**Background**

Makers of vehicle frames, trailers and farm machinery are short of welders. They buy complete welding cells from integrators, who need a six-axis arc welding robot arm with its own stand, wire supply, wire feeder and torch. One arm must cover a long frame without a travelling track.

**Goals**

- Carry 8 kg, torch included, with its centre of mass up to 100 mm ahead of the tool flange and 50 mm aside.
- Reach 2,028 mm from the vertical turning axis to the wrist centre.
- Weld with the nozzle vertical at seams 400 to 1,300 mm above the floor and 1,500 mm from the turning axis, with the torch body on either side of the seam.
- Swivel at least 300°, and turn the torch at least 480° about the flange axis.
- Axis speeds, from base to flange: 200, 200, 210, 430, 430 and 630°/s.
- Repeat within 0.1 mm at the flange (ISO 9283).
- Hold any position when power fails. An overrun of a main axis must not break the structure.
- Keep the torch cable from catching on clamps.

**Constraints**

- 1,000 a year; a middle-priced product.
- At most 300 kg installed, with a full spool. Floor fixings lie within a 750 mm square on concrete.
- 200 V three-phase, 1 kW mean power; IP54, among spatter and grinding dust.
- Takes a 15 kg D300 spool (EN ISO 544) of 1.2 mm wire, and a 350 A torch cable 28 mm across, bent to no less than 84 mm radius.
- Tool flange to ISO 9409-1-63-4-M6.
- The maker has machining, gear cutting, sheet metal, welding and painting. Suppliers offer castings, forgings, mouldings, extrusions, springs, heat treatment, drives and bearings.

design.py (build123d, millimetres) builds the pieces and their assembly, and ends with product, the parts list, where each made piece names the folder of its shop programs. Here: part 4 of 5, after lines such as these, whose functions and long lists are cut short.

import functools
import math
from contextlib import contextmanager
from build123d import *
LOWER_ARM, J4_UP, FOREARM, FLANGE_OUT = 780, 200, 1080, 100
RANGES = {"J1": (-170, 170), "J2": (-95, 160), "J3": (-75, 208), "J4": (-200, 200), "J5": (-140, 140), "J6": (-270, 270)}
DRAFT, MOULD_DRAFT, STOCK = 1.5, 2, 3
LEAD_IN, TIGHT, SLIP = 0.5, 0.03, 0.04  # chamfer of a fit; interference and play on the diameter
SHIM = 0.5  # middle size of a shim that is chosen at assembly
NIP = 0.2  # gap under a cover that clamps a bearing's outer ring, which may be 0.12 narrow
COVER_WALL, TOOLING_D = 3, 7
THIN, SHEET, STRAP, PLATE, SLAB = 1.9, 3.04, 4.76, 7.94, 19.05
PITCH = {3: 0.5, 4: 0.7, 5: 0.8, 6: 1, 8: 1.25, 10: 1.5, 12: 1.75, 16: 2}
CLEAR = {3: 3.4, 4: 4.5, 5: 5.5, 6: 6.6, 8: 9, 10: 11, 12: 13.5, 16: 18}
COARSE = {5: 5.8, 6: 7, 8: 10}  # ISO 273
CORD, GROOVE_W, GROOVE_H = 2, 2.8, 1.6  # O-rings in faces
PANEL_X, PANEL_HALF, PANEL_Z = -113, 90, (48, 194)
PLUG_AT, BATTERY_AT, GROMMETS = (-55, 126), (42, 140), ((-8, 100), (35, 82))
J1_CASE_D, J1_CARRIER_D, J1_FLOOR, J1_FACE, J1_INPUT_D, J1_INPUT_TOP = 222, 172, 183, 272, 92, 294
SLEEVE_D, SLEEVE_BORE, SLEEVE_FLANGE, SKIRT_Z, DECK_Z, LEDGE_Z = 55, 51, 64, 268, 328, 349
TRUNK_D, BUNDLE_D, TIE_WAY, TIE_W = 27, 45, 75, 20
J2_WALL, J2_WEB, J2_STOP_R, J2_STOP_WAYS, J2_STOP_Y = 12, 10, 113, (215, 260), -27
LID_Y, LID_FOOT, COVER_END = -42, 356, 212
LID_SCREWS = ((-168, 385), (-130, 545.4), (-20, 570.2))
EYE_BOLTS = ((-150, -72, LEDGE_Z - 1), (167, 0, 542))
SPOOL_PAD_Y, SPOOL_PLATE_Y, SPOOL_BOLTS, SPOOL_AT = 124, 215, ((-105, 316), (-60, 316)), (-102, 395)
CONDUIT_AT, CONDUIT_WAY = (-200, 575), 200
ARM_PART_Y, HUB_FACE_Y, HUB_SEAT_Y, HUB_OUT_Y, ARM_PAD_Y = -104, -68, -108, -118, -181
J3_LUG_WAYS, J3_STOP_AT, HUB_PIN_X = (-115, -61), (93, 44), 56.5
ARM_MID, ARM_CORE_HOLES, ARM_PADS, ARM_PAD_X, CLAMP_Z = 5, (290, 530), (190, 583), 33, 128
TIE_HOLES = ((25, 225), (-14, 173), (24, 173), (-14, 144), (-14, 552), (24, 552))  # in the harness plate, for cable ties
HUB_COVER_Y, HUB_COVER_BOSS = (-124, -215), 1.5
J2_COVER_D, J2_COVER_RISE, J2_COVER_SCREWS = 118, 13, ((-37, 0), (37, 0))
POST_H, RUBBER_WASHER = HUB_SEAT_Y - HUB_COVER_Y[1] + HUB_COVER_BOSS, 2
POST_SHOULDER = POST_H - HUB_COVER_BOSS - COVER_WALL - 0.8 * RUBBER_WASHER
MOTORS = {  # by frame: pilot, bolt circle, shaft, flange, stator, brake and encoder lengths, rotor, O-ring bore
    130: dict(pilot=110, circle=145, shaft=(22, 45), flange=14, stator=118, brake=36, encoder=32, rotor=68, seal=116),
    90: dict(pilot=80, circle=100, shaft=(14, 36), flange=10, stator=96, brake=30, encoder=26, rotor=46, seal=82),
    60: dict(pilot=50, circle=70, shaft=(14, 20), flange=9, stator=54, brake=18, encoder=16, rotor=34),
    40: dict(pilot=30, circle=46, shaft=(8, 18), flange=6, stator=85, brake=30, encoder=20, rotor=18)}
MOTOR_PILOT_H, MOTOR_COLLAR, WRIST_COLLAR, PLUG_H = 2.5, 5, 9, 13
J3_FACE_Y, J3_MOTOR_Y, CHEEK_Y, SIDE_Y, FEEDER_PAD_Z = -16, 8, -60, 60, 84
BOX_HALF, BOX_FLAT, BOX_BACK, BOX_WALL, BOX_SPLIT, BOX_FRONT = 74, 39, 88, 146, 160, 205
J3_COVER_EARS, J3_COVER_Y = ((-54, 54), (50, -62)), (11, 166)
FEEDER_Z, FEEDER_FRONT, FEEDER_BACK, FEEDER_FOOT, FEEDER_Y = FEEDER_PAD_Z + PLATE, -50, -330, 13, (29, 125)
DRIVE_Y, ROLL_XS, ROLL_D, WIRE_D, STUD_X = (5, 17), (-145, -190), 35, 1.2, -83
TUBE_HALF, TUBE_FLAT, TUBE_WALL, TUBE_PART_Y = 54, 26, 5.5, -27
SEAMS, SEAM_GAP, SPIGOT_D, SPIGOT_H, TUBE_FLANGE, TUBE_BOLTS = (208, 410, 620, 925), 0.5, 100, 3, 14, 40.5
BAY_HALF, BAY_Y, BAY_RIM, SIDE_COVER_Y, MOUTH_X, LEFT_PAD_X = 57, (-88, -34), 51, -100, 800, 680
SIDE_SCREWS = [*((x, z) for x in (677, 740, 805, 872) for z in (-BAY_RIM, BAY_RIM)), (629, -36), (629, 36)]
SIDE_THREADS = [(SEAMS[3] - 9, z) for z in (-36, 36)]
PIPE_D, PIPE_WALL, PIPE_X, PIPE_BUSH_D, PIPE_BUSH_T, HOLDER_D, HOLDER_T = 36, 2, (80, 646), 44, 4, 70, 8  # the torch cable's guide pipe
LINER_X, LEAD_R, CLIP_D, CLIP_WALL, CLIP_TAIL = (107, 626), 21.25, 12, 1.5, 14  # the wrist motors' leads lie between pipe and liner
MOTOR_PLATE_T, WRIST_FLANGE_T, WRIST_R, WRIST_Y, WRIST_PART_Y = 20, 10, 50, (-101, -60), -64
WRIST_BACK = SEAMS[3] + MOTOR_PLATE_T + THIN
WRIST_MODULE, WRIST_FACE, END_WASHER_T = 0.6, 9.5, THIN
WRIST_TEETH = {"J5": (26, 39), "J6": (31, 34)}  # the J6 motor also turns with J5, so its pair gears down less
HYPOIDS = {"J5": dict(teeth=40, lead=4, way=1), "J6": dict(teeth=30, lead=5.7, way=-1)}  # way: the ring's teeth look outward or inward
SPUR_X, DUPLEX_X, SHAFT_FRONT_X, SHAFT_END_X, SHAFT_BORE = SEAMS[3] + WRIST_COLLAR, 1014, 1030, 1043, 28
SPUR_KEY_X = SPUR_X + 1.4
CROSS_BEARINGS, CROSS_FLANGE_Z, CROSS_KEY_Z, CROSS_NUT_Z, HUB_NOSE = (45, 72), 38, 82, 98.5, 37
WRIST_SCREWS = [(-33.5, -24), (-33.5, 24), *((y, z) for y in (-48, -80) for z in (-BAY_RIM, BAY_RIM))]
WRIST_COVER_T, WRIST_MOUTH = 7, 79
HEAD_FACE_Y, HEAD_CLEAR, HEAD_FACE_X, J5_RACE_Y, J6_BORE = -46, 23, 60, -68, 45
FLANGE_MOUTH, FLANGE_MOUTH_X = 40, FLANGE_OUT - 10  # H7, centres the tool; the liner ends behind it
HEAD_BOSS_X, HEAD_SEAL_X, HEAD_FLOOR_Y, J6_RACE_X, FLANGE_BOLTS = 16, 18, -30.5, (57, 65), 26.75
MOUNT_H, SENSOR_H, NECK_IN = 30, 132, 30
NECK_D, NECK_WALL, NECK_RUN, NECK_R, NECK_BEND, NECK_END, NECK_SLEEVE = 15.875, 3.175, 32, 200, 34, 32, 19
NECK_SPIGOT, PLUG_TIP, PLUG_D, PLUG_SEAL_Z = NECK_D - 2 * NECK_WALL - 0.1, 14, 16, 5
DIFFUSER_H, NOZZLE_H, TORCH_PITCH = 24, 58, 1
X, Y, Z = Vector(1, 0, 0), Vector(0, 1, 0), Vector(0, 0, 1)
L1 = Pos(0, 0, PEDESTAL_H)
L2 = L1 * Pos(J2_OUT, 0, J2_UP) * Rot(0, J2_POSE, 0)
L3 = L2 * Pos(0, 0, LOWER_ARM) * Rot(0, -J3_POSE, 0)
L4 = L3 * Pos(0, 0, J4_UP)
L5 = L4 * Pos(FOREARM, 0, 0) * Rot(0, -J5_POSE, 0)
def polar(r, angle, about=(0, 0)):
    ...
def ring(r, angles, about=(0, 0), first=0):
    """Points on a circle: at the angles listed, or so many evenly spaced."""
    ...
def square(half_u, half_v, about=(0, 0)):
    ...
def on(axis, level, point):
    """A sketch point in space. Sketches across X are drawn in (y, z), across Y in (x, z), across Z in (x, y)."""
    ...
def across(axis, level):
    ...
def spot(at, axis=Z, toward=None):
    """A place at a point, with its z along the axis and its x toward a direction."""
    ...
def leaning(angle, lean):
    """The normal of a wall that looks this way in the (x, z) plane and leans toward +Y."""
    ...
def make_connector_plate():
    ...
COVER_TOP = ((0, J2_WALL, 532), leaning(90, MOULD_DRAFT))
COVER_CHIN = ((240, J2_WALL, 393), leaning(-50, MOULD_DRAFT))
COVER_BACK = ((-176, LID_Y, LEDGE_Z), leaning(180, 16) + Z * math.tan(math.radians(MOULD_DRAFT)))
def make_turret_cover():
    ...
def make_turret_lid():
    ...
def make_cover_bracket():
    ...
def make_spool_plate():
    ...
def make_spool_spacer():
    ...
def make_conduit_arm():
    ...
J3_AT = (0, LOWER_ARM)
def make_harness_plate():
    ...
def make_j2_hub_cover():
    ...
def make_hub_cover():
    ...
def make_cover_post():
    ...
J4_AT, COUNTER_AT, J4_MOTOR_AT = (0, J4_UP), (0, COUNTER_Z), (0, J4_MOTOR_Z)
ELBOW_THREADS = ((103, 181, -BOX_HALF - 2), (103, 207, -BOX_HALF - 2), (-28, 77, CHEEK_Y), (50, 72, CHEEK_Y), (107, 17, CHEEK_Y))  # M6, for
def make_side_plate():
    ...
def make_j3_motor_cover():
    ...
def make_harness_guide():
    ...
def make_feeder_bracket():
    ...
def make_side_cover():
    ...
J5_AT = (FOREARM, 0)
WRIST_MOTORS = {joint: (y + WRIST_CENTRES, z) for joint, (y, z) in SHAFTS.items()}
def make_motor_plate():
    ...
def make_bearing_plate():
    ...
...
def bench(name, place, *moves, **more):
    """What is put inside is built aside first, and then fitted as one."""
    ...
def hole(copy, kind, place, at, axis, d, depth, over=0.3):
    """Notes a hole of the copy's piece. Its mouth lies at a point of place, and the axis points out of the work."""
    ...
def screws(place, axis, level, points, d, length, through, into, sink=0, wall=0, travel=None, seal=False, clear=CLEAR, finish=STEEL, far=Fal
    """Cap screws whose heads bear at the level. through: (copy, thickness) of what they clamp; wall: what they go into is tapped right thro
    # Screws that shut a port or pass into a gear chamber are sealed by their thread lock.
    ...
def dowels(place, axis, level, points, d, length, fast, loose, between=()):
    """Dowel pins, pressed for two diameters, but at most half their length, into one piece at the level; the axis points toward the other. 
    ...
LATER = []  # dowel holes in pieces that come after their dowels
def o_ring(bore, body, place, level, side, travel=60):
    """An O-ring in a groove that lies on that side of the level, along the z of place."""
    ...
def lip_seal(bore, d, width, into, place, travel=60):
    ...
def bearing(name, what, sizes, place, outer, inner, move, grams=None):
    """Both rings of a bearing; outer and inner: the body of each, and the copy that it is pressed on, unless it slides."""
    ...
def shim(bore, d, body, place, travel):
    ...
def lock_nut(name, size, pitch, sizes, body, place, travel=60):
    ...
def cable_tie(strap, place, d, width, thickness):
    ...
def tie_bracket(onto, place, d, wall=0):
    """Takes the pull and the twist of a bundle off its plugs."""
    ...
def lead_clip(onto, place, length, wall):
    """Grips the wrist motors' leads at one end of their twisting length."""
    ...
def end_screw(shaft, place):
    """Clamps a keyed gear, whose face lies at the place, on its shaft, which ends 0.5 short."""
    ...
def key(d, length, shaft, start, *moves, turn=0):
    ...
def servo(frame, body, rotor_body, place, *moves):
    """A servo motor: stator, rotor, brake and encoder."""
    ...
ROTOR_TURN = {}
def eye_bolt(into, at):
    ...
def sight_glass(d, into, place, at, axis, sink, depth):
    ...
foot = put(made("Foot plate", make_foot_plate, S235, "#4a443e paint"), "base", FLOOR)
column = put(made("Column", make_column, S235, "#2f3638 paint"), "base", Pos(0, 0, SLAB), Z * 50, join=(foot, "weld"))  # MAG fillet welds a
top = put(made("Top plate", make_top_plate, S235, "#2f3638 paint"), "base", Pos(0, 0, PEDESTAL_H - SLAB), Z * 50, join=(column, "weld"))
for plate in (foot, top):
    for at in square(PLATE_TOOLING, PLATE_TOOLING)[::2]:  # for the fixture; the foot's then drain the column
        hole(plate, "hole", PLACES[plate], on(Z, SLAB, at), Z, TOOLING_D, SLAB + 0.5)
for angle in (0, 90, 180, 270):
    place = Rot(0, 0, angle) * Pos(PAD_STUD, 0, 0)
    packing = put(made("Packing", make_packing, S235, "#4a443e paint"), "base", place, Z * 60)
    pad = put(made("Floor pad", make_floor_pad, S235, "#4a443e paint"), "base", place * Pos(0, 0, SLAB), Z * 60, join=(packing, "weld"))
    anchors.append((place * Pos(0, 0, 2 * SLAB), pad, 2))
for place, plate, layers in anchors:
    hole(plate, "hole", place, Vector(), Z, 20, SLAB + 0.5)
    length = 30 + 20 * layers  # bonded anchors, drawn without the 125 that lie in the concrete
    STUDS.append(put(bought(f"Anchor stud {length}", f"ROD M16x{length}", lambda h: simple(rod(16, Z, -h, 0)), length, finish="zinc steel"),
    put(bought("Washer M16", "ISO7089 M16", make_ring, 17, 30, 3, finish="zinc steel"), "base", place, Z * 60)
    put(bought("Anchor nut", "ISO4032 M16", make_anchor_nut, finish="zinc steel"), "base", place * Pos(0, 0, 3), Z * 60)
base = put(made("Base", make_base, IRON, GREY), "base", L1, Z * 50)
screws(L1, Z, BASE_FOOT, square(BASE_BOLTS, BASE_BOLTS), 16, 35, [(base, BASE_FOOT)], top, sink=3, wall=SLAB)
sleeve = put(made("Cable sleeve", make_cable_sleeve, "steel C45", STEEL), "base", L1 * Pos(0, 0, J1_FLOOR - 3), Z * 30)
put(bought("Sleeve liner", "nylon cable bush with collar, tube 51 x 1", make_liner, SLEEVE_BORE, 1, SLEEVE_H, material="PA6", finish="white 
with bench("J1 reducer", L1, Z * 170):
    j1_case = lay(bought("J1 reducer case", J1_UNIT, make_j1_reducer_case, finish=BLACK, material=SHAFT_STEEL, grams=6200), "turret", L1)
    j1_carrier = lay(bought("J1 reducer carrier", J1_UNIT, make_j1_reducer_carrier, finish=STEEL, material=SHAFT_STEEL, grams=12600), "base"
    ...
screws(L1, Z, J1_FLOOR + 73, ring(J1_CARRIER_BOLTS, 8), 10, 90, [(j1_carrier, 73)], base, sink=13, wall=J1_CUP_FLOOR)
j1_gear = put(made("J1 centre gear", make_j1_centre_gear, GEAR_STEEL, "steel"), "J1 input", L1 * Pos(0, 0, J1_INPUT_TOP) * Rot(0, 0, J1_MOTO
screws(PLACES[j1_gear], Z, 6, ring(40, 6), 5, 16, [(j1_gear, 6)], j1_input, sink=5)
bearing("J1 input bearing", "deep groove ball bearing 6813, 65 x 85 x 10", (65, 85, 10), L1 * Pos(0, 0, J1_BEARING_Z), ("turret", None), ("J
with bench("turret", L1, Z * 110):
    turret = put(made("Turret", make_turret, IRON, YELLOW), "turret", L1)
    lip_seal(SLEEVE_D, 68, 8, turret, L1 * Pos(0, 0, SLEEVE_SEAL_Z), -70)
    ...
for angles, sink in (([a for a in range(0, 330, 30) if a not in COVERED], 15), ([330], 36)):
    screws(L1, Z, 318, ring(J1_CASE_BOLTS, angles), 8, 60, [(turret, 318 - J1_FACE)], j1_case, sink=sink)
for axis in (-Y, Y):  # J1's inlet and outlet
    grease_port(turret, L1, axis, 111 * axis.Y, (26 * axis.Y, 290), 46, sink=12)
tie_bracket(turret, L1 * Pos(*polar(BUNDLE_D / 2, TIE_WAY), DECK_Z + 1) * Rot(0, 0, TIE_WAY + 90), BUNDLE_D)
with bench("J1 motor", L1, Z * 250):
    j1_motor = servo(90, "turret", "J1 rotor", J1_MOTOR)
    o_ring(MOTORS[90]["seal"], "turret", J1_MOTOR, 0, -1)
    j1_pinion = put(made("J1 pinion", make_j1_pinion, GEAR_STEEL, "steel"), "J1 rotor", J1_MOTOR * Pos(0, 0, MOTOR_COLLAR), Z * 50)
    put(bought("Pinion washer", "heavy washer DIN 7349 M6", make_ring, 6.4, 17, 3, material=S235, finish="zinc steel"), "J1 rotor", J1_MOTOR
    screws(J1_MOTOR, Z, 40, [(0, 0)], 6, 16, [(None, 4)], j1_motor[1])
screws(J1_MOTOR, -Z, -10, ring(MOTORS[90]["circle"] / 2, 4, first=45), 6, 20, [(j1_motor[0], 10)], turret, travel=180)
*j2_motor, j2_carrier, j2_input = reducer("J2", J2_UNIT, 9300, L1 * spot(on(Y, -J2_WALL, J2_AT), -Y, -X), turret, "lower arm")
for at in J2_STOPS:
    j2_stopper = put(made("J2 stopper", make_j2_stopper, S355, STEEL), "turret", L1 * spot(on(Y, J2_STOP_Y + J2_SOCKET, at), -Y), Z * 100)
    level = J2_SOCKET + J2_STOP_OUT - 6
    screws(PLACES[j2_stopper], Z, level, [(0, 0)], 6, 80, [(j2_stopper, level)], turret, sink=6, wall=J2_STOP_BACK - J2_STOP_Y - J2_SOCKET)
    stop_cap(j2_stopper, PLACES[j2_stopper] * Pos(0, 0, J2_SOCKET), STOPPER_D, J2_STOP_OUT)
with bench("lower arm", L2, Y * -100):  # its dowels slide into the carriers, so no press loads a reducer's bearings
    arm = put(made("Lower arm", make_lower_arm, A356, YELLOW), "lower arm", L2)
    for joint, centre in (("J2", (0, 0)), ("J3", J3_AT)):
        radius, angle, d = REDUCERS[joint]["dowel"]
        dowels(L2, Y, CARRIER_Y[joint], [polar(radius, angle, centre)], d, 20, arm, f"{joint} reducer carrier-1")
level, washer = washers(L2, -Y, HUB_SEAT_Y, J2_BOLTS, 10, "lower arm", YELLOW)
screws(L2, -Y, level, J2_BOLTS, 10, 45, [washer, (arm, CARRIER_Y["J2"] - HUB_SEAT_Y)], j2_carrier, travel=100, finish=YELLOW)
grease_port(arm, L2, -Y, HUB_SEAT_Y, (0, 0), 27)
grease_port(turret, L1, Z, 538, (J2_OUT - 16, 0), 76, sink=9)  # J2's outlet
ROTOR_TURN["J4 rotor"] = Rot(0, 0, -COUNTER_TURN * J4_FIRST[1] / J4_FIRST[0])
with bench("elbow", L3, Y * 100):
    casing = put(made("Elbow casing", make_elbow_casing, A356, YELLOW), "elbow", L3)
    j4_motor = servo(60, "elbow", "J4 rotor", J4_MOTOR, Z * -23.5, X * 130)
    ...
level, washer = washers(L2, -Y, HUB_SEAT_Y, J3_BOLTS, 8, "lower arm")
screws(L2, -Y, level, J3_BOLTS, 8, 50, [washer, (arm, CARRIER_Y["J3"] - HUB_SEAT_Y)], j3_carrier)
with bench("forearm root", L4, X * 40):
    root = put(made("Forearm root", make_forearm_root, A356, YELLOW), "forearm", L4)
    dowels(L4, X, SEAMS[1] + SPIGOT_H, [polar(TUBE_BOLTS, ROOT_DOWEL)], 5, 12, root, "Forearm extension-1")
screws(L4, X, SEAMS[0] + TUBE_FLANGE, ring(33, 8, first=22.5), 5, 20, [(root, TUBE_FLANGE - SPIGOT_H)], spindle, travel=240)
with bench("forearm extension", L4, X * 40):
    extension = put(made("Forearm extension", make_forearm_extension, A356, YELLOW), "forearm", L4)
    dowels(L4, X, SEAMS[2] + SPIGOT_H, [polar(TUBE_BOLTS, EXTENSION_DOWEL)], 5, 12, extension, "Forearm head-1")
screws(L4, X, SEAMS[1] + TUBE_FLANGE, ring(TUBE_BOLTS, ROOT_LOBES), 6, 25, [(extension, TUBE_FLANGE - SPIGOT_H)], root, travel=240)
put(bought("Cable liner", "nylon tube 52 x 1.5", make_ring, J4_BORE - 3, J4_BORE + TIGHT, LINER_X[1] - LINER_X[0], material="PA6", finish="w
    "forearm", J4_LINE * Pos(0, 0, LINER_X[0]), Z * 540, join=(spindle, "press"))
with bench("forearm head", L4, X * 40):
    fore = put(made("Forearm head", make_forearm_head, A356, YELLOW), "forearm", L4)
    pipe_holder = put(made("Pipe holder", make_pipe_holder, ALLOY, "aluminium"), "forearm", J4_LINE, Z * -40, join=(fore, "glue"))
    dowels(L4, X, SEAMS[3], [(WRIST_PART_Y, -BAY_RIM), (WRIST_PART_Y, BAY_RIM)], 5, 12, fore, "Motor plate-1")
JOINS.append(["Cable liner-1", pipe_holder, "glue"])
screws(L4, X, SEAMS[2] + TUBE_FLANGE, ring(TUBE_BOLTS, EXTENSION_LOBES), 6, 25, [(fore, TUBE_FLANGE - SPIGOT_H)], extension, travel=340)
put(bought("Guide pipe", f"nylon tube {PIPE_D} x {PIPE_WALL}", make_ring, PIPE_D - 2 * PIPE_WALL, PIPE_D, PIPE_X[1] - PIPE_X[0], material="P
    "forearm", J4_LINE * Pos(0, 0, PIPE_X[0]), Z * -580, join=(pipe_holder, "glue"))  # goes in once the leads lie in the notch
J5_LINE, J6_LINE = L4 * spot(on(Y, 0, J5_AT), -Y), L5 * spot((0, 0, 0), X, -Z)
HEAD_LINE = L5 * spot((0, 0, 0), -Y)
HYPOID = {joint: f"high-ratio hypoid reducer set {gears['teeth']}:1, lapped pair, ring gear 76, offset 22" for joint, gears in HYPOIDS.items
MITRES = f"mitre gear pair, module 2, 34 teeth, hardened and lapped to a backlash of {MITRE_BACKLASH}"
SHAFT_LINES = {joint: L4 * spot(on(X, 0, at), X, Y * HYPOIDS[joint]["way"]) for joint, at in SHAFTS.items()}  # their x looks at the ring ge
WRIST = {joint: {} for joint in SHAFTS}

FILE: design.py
with bench("wrist", L4, X * 180):
    housing = put(made("Wrist housing", make_wrist_housing, A356, YELLOW), "forearm", L4)
    bearing("J5 bearing", "crossed roller bearing RA5008, 50 x 66 x 8", (50, 66, 8), J5_LINE * Pos(0, 0, -WRIST_Y[1]), ("forearm", housing), ("head", "J5 hub-1"), Z * -50, 80)
    o_ring(66, "forearm", L4 * spot(on(Y, WRIST_Y[1], J5_AT), Y), GROOVE_H - 3, -1)
    retainer = put(made("J5 retainer", make_j5_retainer, ALLOY, YELLOW), "forearm", L4 * spot(on(Y, WRIST_Y[1], J5_AT), Y), Z * 50)
    screws(PLACES[retainer], Z, 3.8, ring(42, 8), 3, 10, [(retainer, 3.8 - NIP), (None, NIP)], housing, sink=3.2)
    lip_seal(56, 68, 5, retainer, PLACES[retainer] * Pos(0, 0, 2))
    with bench("J5 hub", HEAD_LINE, Z * -60):
        hub = put(made("J5 hub", make_j5_hub, SHAFT_STEEL, YELLOW), "head", HEAD_LINE * Pos(0, 0, -HEAD_FACE_Y))
        dowels(HEAD_LINE, Z, 1.5 - J5_RACE_Y, [polar(21.5, 15)], 3, 10, hub, "J5 ring gear-1")
        for level, side in zip(CROSS_BEARINGS, (-50, 70)):
            bearing("Cross bearing", "angular contact ball bearing 7002A, 15 x 32 x 9", (15, 32, 9), HEAD_LINE * Pos(0, 0, level), ("head", hub), ("J6 cross shaft", "Cross shaft-1"), Z * side, 30)
            if side < 0:
                put(made("Bearing spacer", make_bearing_spacer, SHAFT_STEEL, "steel"), "J6 cross shaft", HEAD_LINE, Z * 70)
                shim(15, 20, "J6 cross shaft", HEAD_LINE * Pos(0, 0, CROSS_BEARINGS[1] - SHIM), 60)  # sets the preload, back to back
    shim(50, 55, "head", HEAD_LINE * Pos(0, 0, -J5_RACE_Y), 60)  # sets the J5 mesh
    WRIST["J5"]["ring"] = put(bought("J5 ring gear", HYPOID["J5"], make_j5_ring_gear, material=GEAR_STEEL, finish="steel"), "head", HEAD_LINE, Z * 60)
    screws(HEAD_LINE, Z, 6 + SHIM - J5_RACE_Y, ring(21.5, 12), 3, 12, [(WRIST["J5"]["ring"], 4.5), (None, 0.5)], hub, travel=60)  # they clamp the bearing's inner ring
    for joint, line in SHAFT_LINES.items():
        with bench(f"{joint} drive shaft", L4, X * -140, lead=HYPOIDS[joint]["lead"], at=listed(line.position)):
            body = f"{joint} shaft"
            shaft = WRIST[joint]["shaft"] = put(made("Drive shaft", make_drive_shaft, SHAFT_STEEL, "steel"), body, line)
            WRIST[joint]["hypoid"] = put(bought(f"{joint} hypoid pinion", HYPOID[joint], make_hypoid_pinion, joint, material=GEAR_STEEL, finish="steel"),
                                         body, line * Pos(0, 0, FOREARM - HYPOID_BACK), Z * 30, join=(shaft, "press"))
            for copy in (shaft, WRIST[joint]["hypoid"]):
                hole(copy, "ream", line, Vector(8, 0, SHAFT_END_X - 6), X, 3, 17)
            put(bought("Cross pin", "coiled spring pin ISO 8750, 3 x 14", make_ring, 1.9, 3.1, 14, material="spring steel", finish=STEEL), body, line * spot((-7, 0, SHAFT_END_X - 6), X), Z * 30, join=(shaft, "press"))
            shim(20, SHAFT_BORE, "forearm", line * Pos(0, 0, SHAFT_FRONT_X), 50)  # sets the pinion along its axis
            for x in (DUPLEX_X + 8, DUPLEX_X):
                bearing("Pinion bearing", "angular contact ball bearing 7001A, 12 x 28 x 8, of a preloaded back-to-back pair", (12, SHAFT_BORE, 8), line * Pos(0, 0, x), ("forearm", None), (body, shaft), Z * -110, 21)
            lock_nut("Pinion nut", "KM1", 1, (12, 22, 17, 4, 3), body, line * Pos(0, 0, DUPLEX_X) * Rot(180, 0, 0), 90)
            put(made("Bearing sleeve", make_bearing_sleeve, ALLOY, "aluminium"), "forearm", line, Z * -90)
            bearing("Bearing 698", "BEARING 698", (8, 19, 6), line * Pos(0, 0, WRIST_BACK + SHIM), ("forearm", None), (body, shaft), Z * -40)
        shim(20, SHAFT_BORE, "forearm", line * Pos(0, 0, WRIST_BACK), -40)  # chosen so that the bearing plate clamps the sleeve
    with bench("J6 cross shaft", HEAD_LINE, Z * -90):
        cross = put(made("Cross shaft", make_cross_shaft, SHAFT_STEEL, "steel"), "J6 cross shaft", HEAD_LINE)
        cross_mitre = put(bought("Cross mitre gear", MITRES + ", flanged", make_cross_mitre_gear, material=GEAR_STEEL, finish="steel"), "J6 cross shaft", HEAD_LINE, Z * -40)
        screws(HEAD_LINE, -Z, CROSS_FLANGE_Z - 5, ring(12.5, 8), 4, 10, [(cross_mitre, 5)], cross, wall=5.5)
        shim(15, 20, "J6 cross shaft", HEAD_LINE * Pos(0, 0, CROSS_BEARINGS[0] - SHIM), 70)  # sets the mitres' mesh
    shim(15, 20, "J6 cross shaft", HEAD_LINE * Pos(0, 0, CROSS_BEARINGS[1] + 9), 50)  # sets the J6 mesh
    for turn in (0, 180):
        key(15, 14, cross, CROSS_KEY_Z, X * 5, Z * 50, turn=turn)
    WRIST["J6"]["ring"] = put(bought("J6 ring gear", HYPOID["J6"], make_j6_ring_gear, material=GEAR_STEEL, finish="steel"), "J6 cross shaft", HEAD_LINE, Z * 60, join=(cross, "press"))
    lock_nut("Cross shaft nut", "KM2", 1, (15, 25, 21, 5, 4), "J6 cross shaft", HEAD_LINE * Pos(0, 0, CROSS_NUT_Z))
    lid = put(made("Wrist cover", make_wrist_cover, ALLOY, YELLOW), "forearm", J5_LINE * Pos(0, 0, -WRIST_Y[0]), Z * 30)
    screws(PLACES[lid], Z, 4, ring(44, (0, 40, 80, 120, 180, 240, 280, 320)), 3, 10, [(lid, 4)], housing, sink=3)
    sight_glass(10, lid, PLACES[lid], Vector(2, 29, WRIST_COVER_T), Z, 0, 10)
    screws(PLACES[lid], Z, 4, [(-22, 0)], 4, 6, [], lid, sink=3, wall=7, seal=True)  # oil port
    head = put(made("Tilting head", make_tilting_head, A356, YELLOW), "head", L5, Y * 60)
    screws(L5, Y, HEAD_FACE_Y + 19, ring(43, range(80, 281, 40)), 4, 25, [(head, 19)], hub, sink=4, wall=6.5)
    lip_seal(50, 58, 4, head, J6_LINE * Pos(0, 0, HEAD_SEAL_X + 4) * Rot(180, 0, 0), -70)
    with bench("J6 flange", J6_LINE, Z * 70):
        j6_housing = put(made("J6 housing", make_j6_housing, "steel C45", STEEL), "head", J6_LINE * Pos(0, 0, HEAD_FACE_X))
        bearing("J6 bearing", "crossed roller bearing CRBS 608, 60 x 76 x 8", (60, 76, 8), J6_LINE * Pos(0, 0, J6_RACE_X[0]), ("head", j6_housing), ("flange", "Flange mitre gear-1"), Z * -40, 94)
        o_ring(76, "head", PLACES[j6_housing], 0, 1)
        with bench("J6 spindle", J6_LINE, Z * -60):
            flange_mitre = put(bought("Flange mitre gear", MITRES + ", on a hollow spindle", make_flange_mitre_gear, material=GEAR_STEEL, finish="steel"), "flange", J6_LINE)
            shim(60, 65, "flange", J6_LINE * Pos(0, 0, J6_RACE_X[0] - SHIM), 40)  # sets the mitres' mesh
            dowels(J6_LINE, Z, J6_RACE_X[1] + 3.5, [(-FLANGE_BOLTS, 0)], 3, 10, flange_mitre, "Tool flange-1")
        lip_seal(65, 75, 8, j6_housing, PLACES[j6_housing] * Pos(0, 0, 13))
        with bench("tool flange", J6_LINE, Z * 90):
            flange = put(made("Tool flange", make_tool_flange, SHAFT_STEEL, STEEL), "flange", J6_LINE)
            put(bought("Flange liner", "nylon tube 45 x 1.5", make_ring, J6_BORE - 3, J6_BORE - SLIP, FLANGE_MOUTH_X - HEAD_BOSS_X, material="PA6", finish="white plastic"),
                "flange", J6_LINE * Pos(0, 0, HEAD_BOSS_X), Z * -100, join=(flange, "glue"))  # goes in from behind, and with the flange into the spindle
            dowels(J6_LINE, Z, FLANGE_OUT, [(31.5, 0)], 6, 12, flange, "Torch mount-1")
        screws(J6_LINE, Z, FLANGE_OUT - 8, ring(FLANGE_BOLTS, 8, first=22.5), 3, 30, [(flange, 23), (None, 0.5)], flange_mitre, sink=8)  # they clamp the bearing's inner ring
    screws(PLACES[j6_housing], Z, 17, ring(45, 6), 4, 25, [(j6_housing, 17 - NIP), (None, NIP)], head)
    dowels(L4, -X, WRIST_BACK, [(WRIST_PART_Y, -BAY_RIM + 1), (WRIST_PART_Y, BAY_RIM - 1)], 5, 12, housing, "Motor plate-1", [("Bearing plate-1", THIN)])
    bearing_plate = put(made("Bearing plate", make_bearing_plate, DC01, STEEL), "forearm", L4 * across(X, WRIST_BACK - THIN).location, Z * -40)
    for joint, line in SHAFT_LINES.items():
        put(made("Gear spacer", make_gear_spacer, "steel C45", "steel"), f"{joint} shaft", line * Pos(0, 0, SPUR_X + WRIST_FACE), Z * -30)
        key(8, 8, WRIST[joint]["shaft"], SPUR_KEY_X)
        WRIST[joint]["gear"] = put(made(f"{joint} spur gear", WRIST_SPURS[joint][1], GEAR_STEEL, "steel"), f"{joint} shaft", line * Pos(0, 0, SPUR_X), Z * -30)
        end_screw(WRIST[joint]["shaft"], line * spot((0, 0, SPUR_X), -Z))
    motor_plate = put(made("Motor plate", make_motor_plate, ALLOY, YELLOW), "forearm", L4, X * -50)
    screws(L4, -X, SEAMS[3] + 6, [(-92, 0), (-36, 0)], 5, 25, [(motor_plate, MOTOR_PLATE_T - 6), (bearing_plate, THIN)], housing, sink=6)  # keep the gear case shut off the arm
    for joint, at in WRIST_MOTORS.items():
        place = WRIST[joint]["place"] = L4 * spot(on(X, SEAMS[3], at), X, -Y)
        ROTOR_TURN[f"{joint} rotor"] = Rot(0, 0, 180 / WRIST_TEETH[joint][0])  # a gap faces the gear's tooth
        with bench(f"{joint} motor", place, Z * -50):
            WRIST[joint]["motor"] = servo(40, "forearm", f"{joint} rotor", place)
            WRIST[joint]["pinion"] = put(made(f"{joint} spur pinion", WRIST_SPURS[joint][0], GEAR_STEEL, "steel"), f"{joint} rotor", PLACES[WRIST[joint]["motor"][1]] * Pos(0, 0, WRIST_COLLAR), Z * 40)
            end_screw(WRIST[joint]["motor"][1], PLACES[WRIST[joint]["pinion"]] * Pos(0, 0, WRIST_FACE))
        screws(place, -Z, -6, ring(MOTORS[40]["circle"] / 2, 2, first=45), 4, 12, [(WRIST[joint]["motor"][0], 6)], motor_plate, travel=150)
screws(L4, X, WRIST_BACK + WRIST_FLANGE_T, WRIST_SCREWS, 5, 45, [(housing, WRIST_FLANGE_T), (bearing_plate, THIN), (motor_plate, MOTOR_PLATE_T)], fore, travel=55)
forearm_clip = lead_clip(fore, L4 * spot((720, BAY_Y[1], 0), -Y, -Z), 8, TUBE_PART_Y - BAY_Y[1])
side_cover = put(made("Side cover", make_side_cover, A356, YELLOW), "forearm", L4, Y * -40)
screws(L4, -Y, BAY_Y[0] - 4, SIDE_SCREWS, 5, 12, [(side_cover, 4)], fore, sink=9)
screws(L4, -Y, BAY_Y[0] - 6.5, SIDE_THREADS, 5, 6, [], side_cover, sink=6, wall=6.5)  # blank two accessory threads

# ---------------------------------------------------------------- covers
COVER_BRACKETS = []

for (origin, normal), level, foot_normal, at in ((COVER_TOP, J2_WEB, Y, (68, 529)), (COVER_CHIN, J2_WEB, Y, (186, 351)), (COVER_BACK, LEDGE_Z, Z, (-165, -16))):
    normal, at = normal.normalized(), on(foot_normal, level, at)
    outward = (normal - foot_normal * normal.dot(foot_normal)).normalized()
    at += outward * ((Vector(origin) - at).dot(normal) - COVER_WALL) / outward.dot(normal)
    bracket = put(made("Cover bracket", make_cover_bracket, S235, "zinc steel"), "turret", L1 * spot(at, foot_normal, outward.cross(foot_normal)), Z * 250)
    screws(PLACES[bracket], Z, STRAP, [(0, -20)], 5, 12, [(bracket, STRAP)], turret)
    COVER_BRACKETS.append(bracket)
turret_cover = put(made("Turret cover", make_turret_cover, "ABS V0", "#f5c400 plastic"), "turret", L1, Y * 300)
for bracket in COVER_BRACKETS:
    screws(PLACES[bracket] * Rot(MOULD_DRAFT, 0, 0), Y, COVER_WALL, [(0, 20)], 4, 8, [(turret_cover, COVER_WALL)], bracket, wall=STRAP)
turret_lid = put(made("Turret lid", make_turret_lid, "ABS V0", "#f5c400 plastic"), "turret", L1, Y * -2, Z * 60, X * -300)
for at in LID_SCREWS:
    hole(turret_lid, "sink", L1, on(Y, LID_Y - 4, at), -Y, 9, 5)
    hole(turret_lid, "hole", L1, on(Y, LID_Y - 4, at), -Y, 4.8, 4.5)
    put(bought("Lid screw", "TAPPING 4.2x13", make_tapping_screw, finish=STEEL), "turret", L1 * spot(on(Y, LID_Y - 4, at), -Y), Z * 25)
for at in ((-113, 402), (-106, 384)):
    hole(turret_lid, "hole", L1, on(Y, LID_Y - 27, at), -Y, 5, 26)
for at in EYE_BOLTS:
    eye_bolt(turret, Vector(at))

step([lay(bought("Cover spacer", f"spacer sleeve 6.4 x 10 x {J2_COVER_RISE}", make_ring, 6.4, 10, J2_COVER_RISE, material=S235, finish="zinc steel"), "lower arm", L2 * spot(on(Y, HUB_SEAT_Y, at), -Y))
      for at in J2_COVER_SCREWS], L2, Y * -90)
j2_cover = put(made("J2 hub cover", make_j2_hub_cover, DC01, YELLOW), "lower arm", L2 * across(Y, HUB_SEAT_Y - J2_COVER_RISE).location, Z * 80)
screws(PLACES[j2_cover], Z, THIN, J2_COVER_SCREWS, 6, 25, [(j2_cover, THIN), (None, J2_COVER_RISE)], arm, travel=90)
plate = put(made("Harness plate", make_harness_plate, DC01, YELLOW), "lower arm", L2 * across(Y, ARM_PAD_Y).location, Z * 30)
PAD_XS = (ARM_MID - ARM_PAD_X, ARM_MID + ARM_PAD_X)
screws(PLACES[plate], Z, SHEET, [(x, z) for x in PAD_XS for z in ARM_PADS], 8, 16, [(plate, SHEET)], arm, clear=COARSE)
screws(PLACES[plate], Z, SHEET, [(x, z) for x in PAD_XS for z in (ARM_PADS[0] + 18, ARM_PADS[1] - 18)], 5, 12, [(plate, SHEET)], arm, clear=COARSE)
for at in TIE_HOLES:
    hole(plate, "hole", PLACES[plate], on(Z, SHEET, at), Z, CLEAR[5], SHEET + 0.5)
clamp = put(bought("Cable clamp", "twin cable saddle clamp 2 x 17", make_cable_clamp, material="PA6-GF30", finish="black plastic"), "lower arm", PLACES[plate] * Pos(ARM_MID, CLAMP_Z, SHEET), Z * 30)
screws(PLACES[clamp], Z, 6, [(-ARM_PAD_X, 0), (ARM_PAD_X, 0)], 5, 20, [(clamp, 6), (plate, SHEET)], arm, clear=COARSE)
HUB_LINE = L2 * spot(on(Y, HUB_SEAT_Y, J3_AT), -Y)
put(made("Cover post", make_cover_post, ALLOY, "aluminium"), "lower arm", HUB_LINE, Z * 40)
put(bought("Rubber washer", "rubber washer 13 x 20 x 2", make_ring, 13, 20, RUBBER_WASHER, material="rubber NBR", finish="black rubber"), "lower arm", HUB_LINE * Pos(0, 0, POST_SHOULDER), Z * 20)
hole(arm, "ream", L2, Vector(HUB_PIN_X, HUB_OUT_Y, LOWER_ARM), -Y, 6, 12)
put(bought("Dowel 6x24", "ISO2338 6x24", make_pin, 6, 24), "lower arm", L2 * spot((HUB_PIN_X, HUB_OUT_Y + 12, LOWER_ARM), -Y), Z * 40, join=(arm, "press"))  # keeps the cover from turning
hub_cover = put(made("Hub cover", make_hub_cover, "ABS V0", "#f5c400 plastic"), "lower arm", L2 * spot(on(Y, HUB_COVER_Y[0], J3_AT), -Y), Z * 120)
hole(hub_cover, "hole", HUB_LINE, Z * POST_H, Z, 13.3, COVER_WALL + HUB_COVER_BOSS + 0.5)
put(bought("Washer M8", "ISO7089 M8", make_ring, 8.4, 16, 1.6, finish=YELLOW), "lower arm", HUB_LINE * Pos(0, 0, POST_H), Z * 20)
screws(HUB_LINE, Z, POST_H + 1.6, [(0, 0)], 8, 130, [(None, POST_H + 1.6)], arm)
hole(arm, "hole", L2, on(Y, HUB_SEAT_Y, J3_AT), -Y, 6, 37)  # J3 is greased through the post's thread

motor_cover = put(made("J3 motor cover", make_j3_motor_cover, "ABS V0", "#f5c400 plastic"), "elbow", L3, Y * 200)
screws(L3, Y, J3_COVER_Y[0] + COVER_WALL, J3_COVER_EARS, 5, 12, [(motor_cover, COVER_WALL)], casing)
side_plate = put(made("Side plate", make_side_plate, DC01, YELLOW), "elbow", L3 * across(Y, SIDE_Y + THIN).location, Z * -60)
screws(L3, Y, SIDE_Y + THIN, [(104, 131), (148, 131), (148, 48)], 5, 12, [(side_plate, THIN)], casing)
guide = put(made("Harness guide", make_harness_guide, S235, YELLOW), "elbow", L3 * across(Y, CHEEK_Y).location * Pos(112, 22) * Rot(0, 0, -65), Z * 15, Y * 200)
screws(PLACES[guide], Z, STRAP, [(0, 15), (0, 40)], 6, 16, [(guide, STRAP)], casing, travel=19)
cable_tie(guide, PLACES[guide] * Pos(0, 91), 30, 26, STRAP)
for x, z, y in ELBOW_THREADS:
    hole(casing, "tap", L3, Vector(x, y, z), -Y, 6, 6)
for x, z, y in ((103, 197, -BOX_HALF - 2), (103, 190, -BOX_HALF - 2), (83, 61, CHEEK_Y)):
    hole(casing, "tap", L3, Vector(x, y, z), -Y, 4, 5)

# ---------------------------------------------------------------- connector plate
PANEL = L1 * spot((PANEL_X - STRAP, 0, 0), -X, Z)  # its x runs up, its y along y
with bench("connector plate", L1, X * -60):
    panel = put(made("Connector plate", make_connector_plate, S235, GREY), "base", L1 * across(X, PANEL_X - STRAP).location)
    tie_bracket(panel, L1 * spot((PANEL_X, PLUG_AT[0] + 17, PLUG_AT[1]), X, Z), TRUNK_D, wall=STRAP)
screws(L1, -X, PANEL_X - STRAP, [(s * (PANEL_HALF - 7), z) for s in (-1, 1) for z in (PANEL_Z[0] + 7, PANEL_Z[1] - 7)], 5, 12, [(panel, STRAP)], base, wall=13)
CONNECTOR = "heavy-duty connector set size 16B, keyed, 72 pins of 10 A and earth: bulkhead socket with two locking levers, hood with two M25 glands"
socket = lay(bought("Base socket", CONNECTOR, make_base_socket, material="aluminium A380", finish="#8d887c paint", grams=320), "base", PANEL * Pos(*PLUG_AT[::-1]))
plug = lay(bought("Cable plug", CONNECTOR, make_cable_plug, material="aluminium A380", finish="#8d887c paint", grams=480), "base", PLACES[socket] * Pos(0, 0, 28))
step([socket, plug], PLACES[socket], Z * 60)
screws(PLACES[socket], Z, 4, square(51.5, 16), 4, 8, [(socket, 4)], panel, wall=STRAP, travel=130)
box = put(bought("Battery box", "battery holder for 4 C cells, 6 V, with contacts and leads", make_battery_box, material="PA6-GF30", finish="black plastic", grams=90), "base", PANEL * Pos(*BATTERY_AT[::-1]) * Rot(0, 0, 90), Z * 60)
screws(PLACES[box], Z, 3, square(24, 35.5), 4, 8, [(box, 3)], panel, wall=STRAP, travel=70)
step([lay(bought("Cell", "alkaline cell C (LR14) 1.5 V", make_cell, material=S235, finish="#c8a030 paint", grams=68), "base", PLACES[box] * Pos(*at, 3 + 50 * (k % 2)) * Rot(180 * (k % 2), 0, 0)) for k, at in enumerate(CELLS)], PLACES[box], Z * 70)
box_lid = put(bought("Battery lid", "lid of the battery holder, with contact springs", make_battery_lid, material="PA6-GF30", finish="black plastic"), "base", PLACES[box] * Pos(0, 0, 53), Z * 30)
screws(PLACES[box_lid], Z, 4, [(-25, 0), (25, 0)], 4, 12, [(box_lid, 4)], box)
for at, bore in zip(GROMMETS, (16, 12)):
    put(bought(f"Panel grommet {bore}", f"rubber grommet, bore {bore}, for a hole of 24", make_grommet, bore, 24, STRAP, material="rubber NBR", finish="black rubber"),
        "base", L1 * spot(on(X, PANEL_X, at), -X), Z * 30, join=(panel, "snap"))
EARTH_AT = (-84, 34)
screws(L1, -X, -112, [EARTH_AT], 5, 8, [], base, sink=3)  # earth terminal

# ---------------------------------------------------------------- wire spool
for at in SPOOL_BOLTS:
    hole(turret, "sink", L1, on(Y, SPOOL_PAD_Y, at), Y, 24, 4)
    put(made("Spool spacer", make_spool_spacer, S235, YELLOW), "turret", L1 * spot(on(Y, SPOOL_PAD_Y, at), Y), Z * 100)
SPOOL = L1 * spot(on(Y, SPOOL_PLATE_Y + PLATE, SPOOL_AT), Y, leaning(140, 0))
SPOOL_HUB = "spool hub 50 with friction brake"
with bench("spool plate", L1, Y * 50):
    spool_plate = put(made("Spool plate", make_spool_plate, S235, YELLOW), "turret", L1 * across(Y, SPOOL_PLATE_Y + PLATE).location)
    axle = lay(bought("Spool axle", SPOOL_HUB, make_spool_axle, material=ALLOY, finish="aluminium", grams=550), "turret", SPOOL)
    drum = lay(bought("Spool hub", SPOOL_HUB, make_spool_hub, material="PA6-GF30", finish="black plastic", grams=220, threads=[thread(True, 50, 3, (0, 0, 126), (0, 0, 140))]), "spool", SPOOL)
    step([axle, drum], SPOOL, Z * 50)
    screws(SPOOL, -Z, -PLATE, [(24, 0), (-24, 0)], 8, 20, [(spool_plate, PLATE)], axle)
screws(L1, Y, SPOOL_PLATE_Y + PLATE, SPOOL_BOLTS, 10, 120, [(spool_plate, PLATE), (None, SPOOL_PLATE_Y - SPOOL_PAD_Y)], turret)
hole(spool_plate, "hole", L1, on(Y, SPOOL_PLATE_Y, (-148, 352)), -Y, CLEAR[8], PLATE + 0.5)  # spare
SPOOL_CASE = "clear spool cover for D300, two shells"
shell = put(bought("Spool cover", SPOOL_CASE, make_spool_cover, False, material="PC", finish="clear"), "turret", SPOOL, Z * 160)
screws(SPOOL, Z, 18, ring(48, 3, first=60), 4, 12, [(shell, 2)], axle)
for at in SPOOL_BOLTS:  # with the spool out, the carrier unscrews as one to free the turret cover
    hole(shell, "hole", L1, on(Y, SPOOL_PLATE_Y + PLATE + 18, at), Y, 18, 3)
with bench("wire spool", SPOOL, Z * 160):
    reel = put(bought("Wire spool", "spool D300, EN ISO 544", make_wire_spool, material="PS", finish="black plastic", grams=750), "spool", SPOOL * Pos(0, 0, 25))
    put(bought("Welding wire", "coil of welding wire G3Si1 1.2 mm, 15 kg", make_wire_coil, material=S235, finish="copper", grams=15000), "spool", PLACES[reel], join=(reel, "linked"), in_place="wound")
put(bought("Spool nut", "hand nut of the spool hub", make_spool_nut, material="PA6-GF30", finish="black plastic", threads=[thread(False, 50, 3, (0, 0, 0), (0, 0, 11))]), "spool", SPOOL * Pos(0, 0, 128), Z * 40)
put(bought("Spool cover lid", SPOOL_CASE, make_spool_cover, True, material="PC", finish="clear"), "turret", SPOOL, Z * 100)  # drawn without its latches
link = put(made("Conduit arm", make_conduit_arm, S235, BLACK), "turret", L1 * across(Y, SPOOL_PLATE_Y).location * Pos(*CONDUIT_AT) * Rot(0, 0, CONDUIT_WAY), Z * 20, X * 100)
screws(PLACES[link], Z, STRAP, [(0, 0), (24, 0)], 6, 12, [(None, STRAP)], spool_plate, wall=PLATE)
fitting = put(bought("Conduit fitting", "wire conduit quick coupling with mounting block", make_conduit_fitting, material="acetal (POM)", finish="white plastic"), "turret", PLACES[link] * Pos(105, 0) * Rot(0, 180, 0), Z * 30)
screws(PLACES[link], Z, STRAP, [(105, 0)], 6, 20, [(link, STRAP)], fitting)

# ---------------------------------------------------------------- wire feeder and torch
carrier = put(made("Feeder bracket", make_feeder_bracket, S235, BLACK), "elbow", L3 * Pos(0, 0, FEEDER_Z) * Rot(180, 0, 0), Z * -60)
screws(L3, Z, FEEDER_Z, square(14, 38, (-4, 6)), 8, 20, [(carrier, PLATE)], casing, wall=16)
FEEDER = "robot wire feeder 24 V 80 W with encoder, gas valve and a four-roll drive that is insulated from its case"
step([lay(bought("Feeder foot", "insulating spacer 30 x 13 for M8", make_ring, 8.4, 30, FEEDER_FOOT, material="phenolic laminate", finish="black plastic"), "elbow", L3 * Pos(*at, FEEDER_Z)) for at in FEEDER_FEET], L3, Z * 30)
with bench("wire feeder", L3, Z * 60):
    feeder, insulator, feed, power_block = unit = [lay(bought(name, FEEDER, maker, material=material, finish=finish, grams=grams), "elbow", L3) for name, maker, material, finish, grams in (
        ("Wire feeder", make_wire_feeder, DC01, "#1e2028 paint", 4000), ("Feeder insulator", make_feeder_insulator, "PA6-GF30", "#3c3c46 plastic", 450),
        ("Feed drive", make_feed_drive, "aluminium A380", "#77736a paint", 900), ("Power block", make_power_block, "brass C360", "brass", 750))]
    step(unit)
    screws(L3, -Y, DRIVE_Y[1], [(FEEDER_FRONT - 8, 249), (FEEDER_BACK + 8, 249), (-280, 132), (-74, 132)], 5, 20, [(insulator, FEEDER_Y[0] - DRIVE_Y[1])], feeder)
    screws(L3, -Y, DRIVE_Y[0], [(-212, 135), (-142, 135), (-126, 137), (-150, 246)], 5, 20, [(feed, DRIVE_Y[1] - DRIVE_Y[0])], insulator)  # they end in the insulator
    hole(power_block, "tap", L3, Vector(FEEDER_FRONT, 0, J4_UP), X, 16, 14)
    put(bought("Torch cable plug", "central connector of the torch cable, 350 A, with strain relief", make_torch_plug, material="PA6-GF30", finish="black plastic", grams=300,
               threads=[thread(True, 16, PITCH[16], (0, 0, 0), (0, 0, -14))]), "elbow", L3 * spot((FEEDER_FRONT, 0, J4_UP), X), Z * 40)
for at in FEEDER_FEET:
    hole(carrier, "hole", L3, on(Z, FEEDER_PAD_Z, at), -Z, 12.5, PLATE + 0.5)
    put(bought("Feeder bush", "insulating flanged bush for M8", make_feeder_bush, material="phenolic laminate", finish="black plastic"), "elbow", L3 * Pos(*at, FEEDER_PAD_Z), Z * -30)
screws(L3, -Z, FEEDER_PAD_Z - 2, FEEDER_FEET, 8, 35, [(None, 2 + PLATE + FEEDER_FOOT)], feeder)

mount = put(made("Torch mount", make_torch_mount, ALLOY, BLACK), "flange", J6_LINE * Pos(0, 0, FLANGE_OUT), Z * 30)
screws(PLACES[mount], Z, 20, ring(31.5, 4, first=45), 6, 30, [(mount, 20)], flange, sink=10, wall=12)
SENSOR = "torch collision sensor 24 V with an insulated, keyed clamp socket for the neck, 350 A"
sensor, _, neck_socket = unit = [lay(bought(name, SENSOR, maker, material=material, finish=finish, grams=grams), "flange", PLACES[mount] * Pos(0, 0, MOUNT_H)) for name, maker, material, finish, grams in (
    ("Collision sensor", make_collision_sensor, ALLOY, BLACK, 440), ("Neck holder", make_neck_holder, "PBT-GF30", "black plastic", 80), ("Neck socket", make_neck_socket, "brass C360", "brass", 230))]
step(unit, PLACES[sensor], Z * 30)
screws(PLACES[sensor], Z, 6, ring(31, 4, first=22.5), 4, 16, [(sensor, 6)], mount, travel=140)
NECK = PLACES[sensor] * Pos(0, 0, SENSOR_H)
TIP = NECK * Pos(NECK_R, 0, NECK_RUN) * Rot(0, NECK_BEND, 0) * Pos(-NECK_R, 0, NECK_END)
with bench("torch neck", NECK, Z * 50):
    neck = put(made("Torch neck", make_torch_neck, "copper", "copper"), "flange", NECK)
    # Plug and diffuser are silver-soldered to the tube.
    neck_plug = put(made("Neck plug", make_neck_plug, "brass C360", "brass"), "flange", NECK * Pos(0, 0, -NECK_IN) * Rot(0, 0, 180), Z * -30, join=(neck, "solder"))
    diffuser = put(made("Gas diffuser", make_gas_diffuser, "brass C360", "brass"), "flange", TIP, Z * 30, join=(neck, "solder"))
    put(bought("Neck sleeve", "insulating sleeve 16 x 19, glass-braided silicone", swan_neck, NECK_D, NECK_SLEEVE, material="silicone", finish="black rubber"), "flange", NECK, along=neck)
    key(PLUG_D, 12, neck_plug, 14)
    put(bought(f"O-ring 10.5x{CORD}", f"ORING 10.5x{CORD}", make_o_ring, 10.5, material="rubber FKM"), "flange", PLACES[neck_plug] * Pos(0, 0, PLUG_SEAL_Z), Z * -30)
    hole(diffuser, "tap", TIP, Z * (DIFFUSER_H + 34), Z, 6, 7)
    hole(diffuser, "hole", TIP, Vector(5.5, 0, DIFFUSER_H + 17), X, 3, 12)
    put(bought("Contact tip", "contact tip M6, 1.2 mm, CuCrZr", make_contact_tip, material="copper", finish="copper", threads=[thread(True, 6, PITCH[6], (0, 0, 0), (0, 0, -7))]), "flange", TIP * Pos(0, 0, DIFFUSER_H + 34), Z * 30)
    put(bought("Nozzle insulator", "screw-on insulator of the gas nozzle, M14 x 1 and M16 x 1", make_nozzle_insulator, material="phenolic laminate", finish="#b9ab8c plastic",
               threads=[thread(False, 14, TORCH_PITCH, (0, 0, 7), (0, 0, DIFFUSER_H - 2)), thread(True, 16, TORCH_PITCH, (0, 0, DIFFUSER_H), (0, 0, DIFFUSER_H + 10))]), "flange", TIP, Z * 100)
    nozzle = put(made("Gas nozzle", make_gas_nozzle, "copper", "nickel"), "flange", TIP * Pos(0, 0, DIFFUSER_H), Z * 80)  # screwed on by hand
    hole(nozzle, "tap", TIP, Z * DIFFUSER_H, -Z, 16, 10)
JOINS.append([neck_plug, neck_socket, "clamp"])
screws(PLACES[sensor], -Y, -CLAMP_HALF, [CLAMP_AT], 5, 16, [(neck_socket, CLAMP_HALF - CLAMP_SLIT / 2), (None, CLAMP_SLIT)], neck_socket)

# ---------------------------------------------------------------- ties that shut the ends of the harness sleeve
WINDOW, SLEEVE_END = (-36, -72, 392, -0.1, -1, -0.2), (170, -82, 48, -1, 0, -0.3)
for body, frame, end in (("turret", L1, WINDOW), ("elbow", L3, SLEEVE_END)):
    put(bought("Sleeve tie", "cable tie 4.8 x 200", make_ring, 29.6, 32.6, 4.8, material="PA6", finish="white plastic", flexible=True),
        body, frame * spot(end[:3], Vector(end[3:]).normalized()) * Pos(0, 0, -2.4), in_place="tied")

for entry in LATER:
    hole(*entry)

# ================================================================ cables
LINKS = {"base": L1, "turret": L1, "lower arm": L2, "elbow": L3, "forearm": L4, "head": L5, "flange": L5}


def on_part(body, place, *points):
    """Points of a cable in the frame of place, each with its direction if three more numbers follow."""
    return [(body, point(place, p[:3]), way(place, p[3:]) if p[3:] else None) for p in points]


def via(body, *points):
    return on_part(body, LINKS[body], *points)


def to_socket(stator, frame, encoder):
    m, place = MOTORS[frame], PLACES[stator]
    back = -m["stator"] - m["brake"]
    if frame == 40:
        at, into = (0, 0, back - m["encoder"] - 3) if encoder else (0.43 * frame, 0, back), Z
    elif frame >= 90:  # angled plugs
        at, into = ((0.44 * frame + PLUG_H / 2, 0.3 * m["encoder"], back - m["encoder"] / 2), -Y) if encoder else ((frame / 2 + PLUG_H / 2, 0, back + 0.85 * m["brake"]), -Z)
    else:
        at, into = (0.44 * frame, 0, back - m["encoder"] / 2) if encoder else (frame / 2, 0, back + m["brake"] / 2), -X
    ahead = [Vector(at) - into * (m["encoder"] + 4)] * (frame == 40 and not encoder)  # straight past the encoder
    return [(BODY_OF[stator], point(place, p), way(place, into)) for p in (*ahead, at)]


def cable(d, finish, *runs):
    points = [p for run in runs for p in run]
    heading = lambda k: sum(((b[1] - a[1]).normalized() for a, b in zip(points[max(k - 1, 0):k + 1], points[max(k, 1):k + 2])), Vector())
    return {"d": d, "finish": finish, "through": [[body, listed(at), listed((heading(k) if along is None else along).normalized())] for k, (body, at, along) in enumerate(points)]}

def wrist_lead(joint, d, encoder, angle, aside, up):
    """From clip to clip between guide pipe and liner, where J4's 200 degrees take up 6 mm of slack; aside and up: its place in the clips."""
    (y, z), rise = polar(LEAD_R, 180 - angle), CLIP_D / 2 + CLIP_WALL + up
    return cable(d, RUBBER, via("elbow", ELBOW_FORK, (105 + up, aside - 40, 149)), on_part("elbow", PLACES[elbow_clip], (aside, -5, rise, 0, 1, 0), (aside, 5, rise, 0, 1, 0)),
                 via("elbow", (LINER_X[0] + 9, y, J4_UP + z, 1, 0, 0)), via("forearm", (LINER_X[1], y, z, 1, 0, 0), (PIPE_X[1], y, z, 1, 0, 0)),
                 on_part("forearm", PLACES[forearm_clip], (aside, -22, rise, 0, 1, 0), (aside, 6, rise, 0, 1, 0)), to_socket(WRIST[joint]["motor"][0], 40, encoder))


RUBBER, CANVAS = "black rubber", "#8a8078 plastic"
TURRET_FORK, ELBOW_FORK = (8, 3, 354, 0, 0, 1), (113, -52, 132)
CABLES = [
    # from the cabinet and the welding supply
    cable(17, RUBBER, via("base", (-242, -55, 145, -1, 0, 0), (-300, -55, 60), (-280, -50, -120), (-215, -15, -300), (-150, 90, -396), (-150, 235, -408), (-150, 400, -431, 0, 1, 0))),
    cable(17, RUBBER, via("base", (-242, -55, 107, -1, 0, 0), (-284, -30, 40), (-255, -28, -120), (-195, -8, -290), (-130, 90, -396), (-130, 235, -408), (-130, 400, -431, 0, 1, 0))),
    cable(5, "#c9c46a plastic", via("base", (-115, -88, 34, -0.5, -1, -0.1), (-173, -130, 0), (-198, -130, -128), (-226, -110, -262), (-180, -60, -322), (-116, 90, -398), (-114, 235, -412), (-114, 400, -437, 0, 1, 0))),
    cable(4, "red plastic", via("base", (PANEL_X - STRAP, *BATTERY_AT, 1, 0, 0), (-75, 0, 152), (-80, -45, 154), (-106, -55, 154, -1, 0, 0))),
    # harness: up through J1, in its sleeve round the shoulder, up the lower arm and into the elbow
    cable(TRUNK_D, RUBBER, via("base", (-106, *PLUG_AT, 1, 0.2, -0.12), (-17, -14, 148, 0.62, 0.42, 0.68), (8, 3, 214, 0, 0, 1)), via("turret", TURRET_FORK, (-6, -26, 400), WINDOW)),
    cable(30, CANVAS, via("turret", WINDOW, (-10, -135, 335), (48, -158, 284), (112, -162, 284)),
          via("lower arm", (-50, -160, -84), (-4, -160, -14), (5, -163, 90, 0, 0, 1), (5, -163, 590, 0, 0, 1), (30, -200, 655), (62, -300, 655)),  # a loop for the whole of J3
          via("elbow", (92, -385, -70), (150, -350, -10), (205, -240, 36), (236, -130, 58), (194.5, -80, 60.5, -0.9, 0, -0.42), SLEEVE_END)),
    cable(19, RUBBER, via("elbow", SLEEVE_END, (126, -92, 62), (*ELBOW_FORK, -0.1, 1, 0.5))),
    cable(9, RUBBER, via("turret", TURRET_FORK), to_socket(j1_motor[0], 90, 0)),
    cable(6, RUBBER, via("turret", TURRET_FORK, (4, -4, 420), (-28, -20, 462)), to_socket(j1_motor[0], 90, 1)),
    cable(11, RUBBER, via("turret", TURRET_FORK, (36, 44, 425)), to_socket(j2_motor[0], 130, 0)),
    cable(6, RUBBER, via("turret", TURRET_FORK, (30, 60, 400), (72, 165, 402)), to_socket(j2_motor[0], 130, 1)),
    cable(9, RUBBER, via("elbow", ELBOW_FORK, (104, -22, 122.5), (104, 22, 122.5), (94, 47, 98), (64, 42, 73), (30, 32, 60), (1, 62, 52)), to_socket(j3_motor[0], 90, 0)),
    cable(4, RUBBER, via("elbow", ELBOW_FORK, (111.5, -22, 122.5), (111.5, 22, 122.5), (102, 44, 96), (64, 36, 66), (28, 24, 58), (-10, 36, 54), (-20, 90, 53), (-21, 134, 49)), to_socket(j3_motor[0], 90, 1)),
    *(cable(d, RUBBER, via("elbow", ELBOW_FORK, (x, -22, 122.5), (x, 22, 122.5), (100 - 16 * encoder, 52, 98)), to_socket(j4_motor[0], 60, encoder)) for d, encoder, x in ((7, 0, 118), (4, 1, 124.5))),
    wrist_lead("J5", 4, 1, -19, 3.8, 0), wrist_lead("J5", 5, 0, -7, 0, 2.5), wrist_lead("J6", 5, 0, 7, 0, -2.5), wrist_lead("J6", 4, 1, 19, -3.8, 0),
    # welding current, and the feeder's lines with the gas hose
    cable(16, RUBBER, via("base", (-168, 400, -431, 0, -1, 0), (-158, 235, -392), (-166, 90, -382), (-178, 10, -250), (-200, 0, -120), (-292, 5, -24), (-312, 5, 60), (-240, -6, 104), (PANEL_X, *GROMMETS[0], 1, 0, 0), (-42, -6, 120), (-13, -5, J1_FLOOR, 0, 0, 1)),
          via("turret", (-13, -5, 352, 0, 0, 1), (-42, -36, 388), (-76, -78, 372), (-66, -138, 318), (-19, -178, 266), (47, -195, 248), (122, -200, 269)),
          via("lower arm", (-40, -200, -104), (12, -198, -24), (14, -194, 100, 0, 0, 1), (10, -194, 580, 0, 0, 1), (50, -204, 672), (112, -208, 664), (92, -216, 608), (20, -224, 604), (-48, -230, 640), (-74, -234, 706)),
          via("elbow", (-62, -225, -15), (-64, -185, 48), (-96, -110, 74), (-170, -72, 72), (-300, -72, 80), (-385, -40, 125), (FEEDER_BACK, 0, 154, 1, 0, 0))),
    cable(12, RUBBER, via("base", (-98, 400, -433, 0, -1, 0), (-140, 235, -392), (-146, 100, -376), (-172, 30, -240), (-176, 22, -110), (-168, 32, 30), (PANEL_X, *GROMMETS[1], 1, 0, 0), (-40, 22, 112), (-11, 10, J1_FLOOR, 0, 0, 1)),
          via("turret", (-11, 10, 352, 0, 0, 1), (-28, -22, 408), (-64, -74, 404), (-50, -146, 334), (-10, -188, 280), (48, -204, 262), (116, -208, 282)),
          via("lower arm", (-50, -204, -92), (-2, -198, -20), (-3, -192, 100, 0, 0, 1), (-6, -192, 580, 0, 0, 1), (38, -218, 664), (98, -222, 662), (82, -230, 620), (20, -238, 620), (-38, -240, 650), (-62, -240, 708)),
          via("elbow", (-50, -232, -12), (-52, -190, 58), (-90, -112, 90), (-170, -70, 90), (-296, -64, 100), (-400, -10, 160), (FEEDER_BACK, 60, 180, 1, 0, 0))),
    # torch cable with liner, current, gas and the collision sensor's leads; wire conduit from the spool
    # The torch cable is 60 longer than the straight way, and bows out on the wrist's open side: it keeps three diameters' radius at J5's 140 degrees.
    cable(28, RUBBER, via("elbow", (FEEDER_FRONT + 110, 0, J4_UP, 1, 0, 0)), via("forearm", (PIPE_X[1], 0, 0, 1, 0, 0), (MOUTH_X, 30, 4, 1, 0.45, 0.45), (985, 56, 64, 1, -0.55, 0)),
          via("head", (HEAD_BOSS_X, -3, -3, 1, -0.1, 0.3)), via("flange", (FLANGE_OUT + MOUNT_H - 3, 0, 0, 1, 0, 0))),
    cable(5, RUBBER, via("flange", (FLANGE_OUT + MOUNT_H + 6, 0, 30, 1, 0, 0.3), (172, 0, 39), (218, 0, 33), (252, 0, 19))),
    cable(4, RUBBER, via("elbow", (-2, 0, J4_UP - 20, 0, 0, -1), (-8, 0, 150), (-28, 14, 112), (FEEDER_FRONT, 45, 114, -1, 0, 0))),
    cable(WIRE_D, "copper", via("elbow", (FEEDER_BACK, *J4_AT), (FEEDER_FRONT + 110, *J4_AT))),
    cable(WIRE_D, "copper", on_part("turret", SPOOL, (*polar(137.6, -60), 58)), on_part("turret", PLACES[fitting], (0, 14, 22, 0, -1, 0), (0, -50, 22))),
    cable(4, "steel", on_part("flange", NECK, (0, 0, -NECK_IN), (0, 0, NECK_RUN, 0, 0, 1)), on_part("flange", TIP, (0, 0, -NECK_END, 0, 0, 1), (0, 0, DIFFUSER_H + 27))),  # wire liner
    cable(22, RUBBER, on_part("turret", PLACES[fitting], (0, -50, 22, 0, -1, 0)),  # a loop for the whole reach
          via("turret", (-400, 212, 660), (-514, 205, 691), (-820, 180, 630), (-1130, 140, 600), (-1310, 90, 770), (-1190, 40, 965)),
          via("elbow", (-560, 5, J4_UP), (FEEDER_BACK, *J4_AT, 1, 0, 0))),
]


def hinge(name, parent, child, place, axis=Z, drawn=0, **more):
    limits = {"range": [limit - drawn for limit in RANGES[name]]} if name in RANGES else {}
    return {"name": name, "type": "hinge", "on": parent, "moves": child, "at": listed(place.position), "axis": listed(way(place, axis)), **limits, **more}


def couple(follows, drive, ratio, between, **more):
    return {"follows": follows, "drive": drive, "ratio": ratio, "between": between, **more}


def copies(name):
    piece = MAKERS[name]()
    return [place * piece for copy, place in PLACES.items() if piece_of(copy) == name]


if __name__ == "__main__":
    assembly = Compound(children=[
        *copies("Foot plate"),  # Foot plate
        *copies("Column"),  # Column
        *copies("Top plate"),  # Top plate
        *copies("Packing"),  # Packing
        *copies("Floor pad"),  # Floor pad
        *copies("Anchor stud 50"),  # Anchor stud 50
        *copies("Washer M16"),  # Washer M16
        *copies("Anchor nut"),  # Anchor nut
        *copies("Anchor stud 70"),  # Anchor stud 70
        *copies("Base"),  # Base
        *copies("Cap screw M16x35, thread lock"),  # Cap screw M16x35, thread lock
        *copies("Cable sleeve"),  # Cable sleeve
        *copies("Sleeve liner"),  # Sleeve liner
        *copies("J1 reducer case"),  # J1 reducer case
        *copies("J1 reducer carrier"),  # J1 reducer carrier
        *copies("J1 reducer input"),  # J1 reducer input
        *copies("O-ring 58x2"),  # O-ring 58x2
        *copies("O-ring 90x2"),  # O-ring 90x2
        *copies("O-ring 154x2"),  # O-ring 154x2
        *copies("O-ring 180x2"),  # O-ring 180x2
        *copies("Cap screw M10x90, thread lock"),  # Cap screw M10x90, thread lock
        *copies("J1 centre gear"),  # J1 centre gear
        *copies("Cap screw M5x16, thread lock"),  # Cap screw M5x16, thread lock
        *copies("J1 input bearing outer ring"),  # J1 input bearing outer ring
        *copies("J1 input bearing inner ring"),  # J1 input bearing inner ring
        *copies("Dowel 8x20"),  # Dowel 8x20
        *copies("Turret"),  # Turret
        *copies("Lip seal 55x68x8"),  # Lip seal 55x68x8
        *copies("J1 stopper"),  # J1 stopper
        *copies("Cap screw M8x30, thread lock"),  # Cap screw M8x30, thread lock
        *copies("Cap screw M8x60, thread lock"),  # Cap screw M8x60, thread lock
        *copies("Sealing screw M8x12, thread lock"),  # Sealing screw M8x12, thread lock
        *copies("Tie bracket"),  # Tie bracket
        *copies("Cap screw M4x8, thread lock"),  # Cap screw M4x8, thread lock
        *copies("Cable tie 45"),  # Cable tie 45
        *copies("Servo 1 kW stator"),  # Servo 1 kW stator
        *copies("Servo 1 kW rotor"),  # Servo 1 kW rotor
        *copies("Servo 1 kW brake"),  # Servo 1 kW brake
        *copies("Servo 1 kW encoder"),  # Servo 1 kW encoder
        *copies("O-ring 82x2"),  # O-ring 82x2
        *copies("J1 pinion"),  # J1 pinion
        *copies("Pinion washer"),  # Pinion washer
        *copies("Cap screw M6x16, thread lock"),  # Cap screw M6x16, thread lock
        *copies("Cap screw M6x20, thread lock"),  # Cap screw M6x20, thread lock
        *copies("J2 reducer case"),  # J2 reducer case
        *copies("J2 reducer carrier"),  # J2 reducer carrier
        *copies("J2 reducer input"),  # J2 reducer input
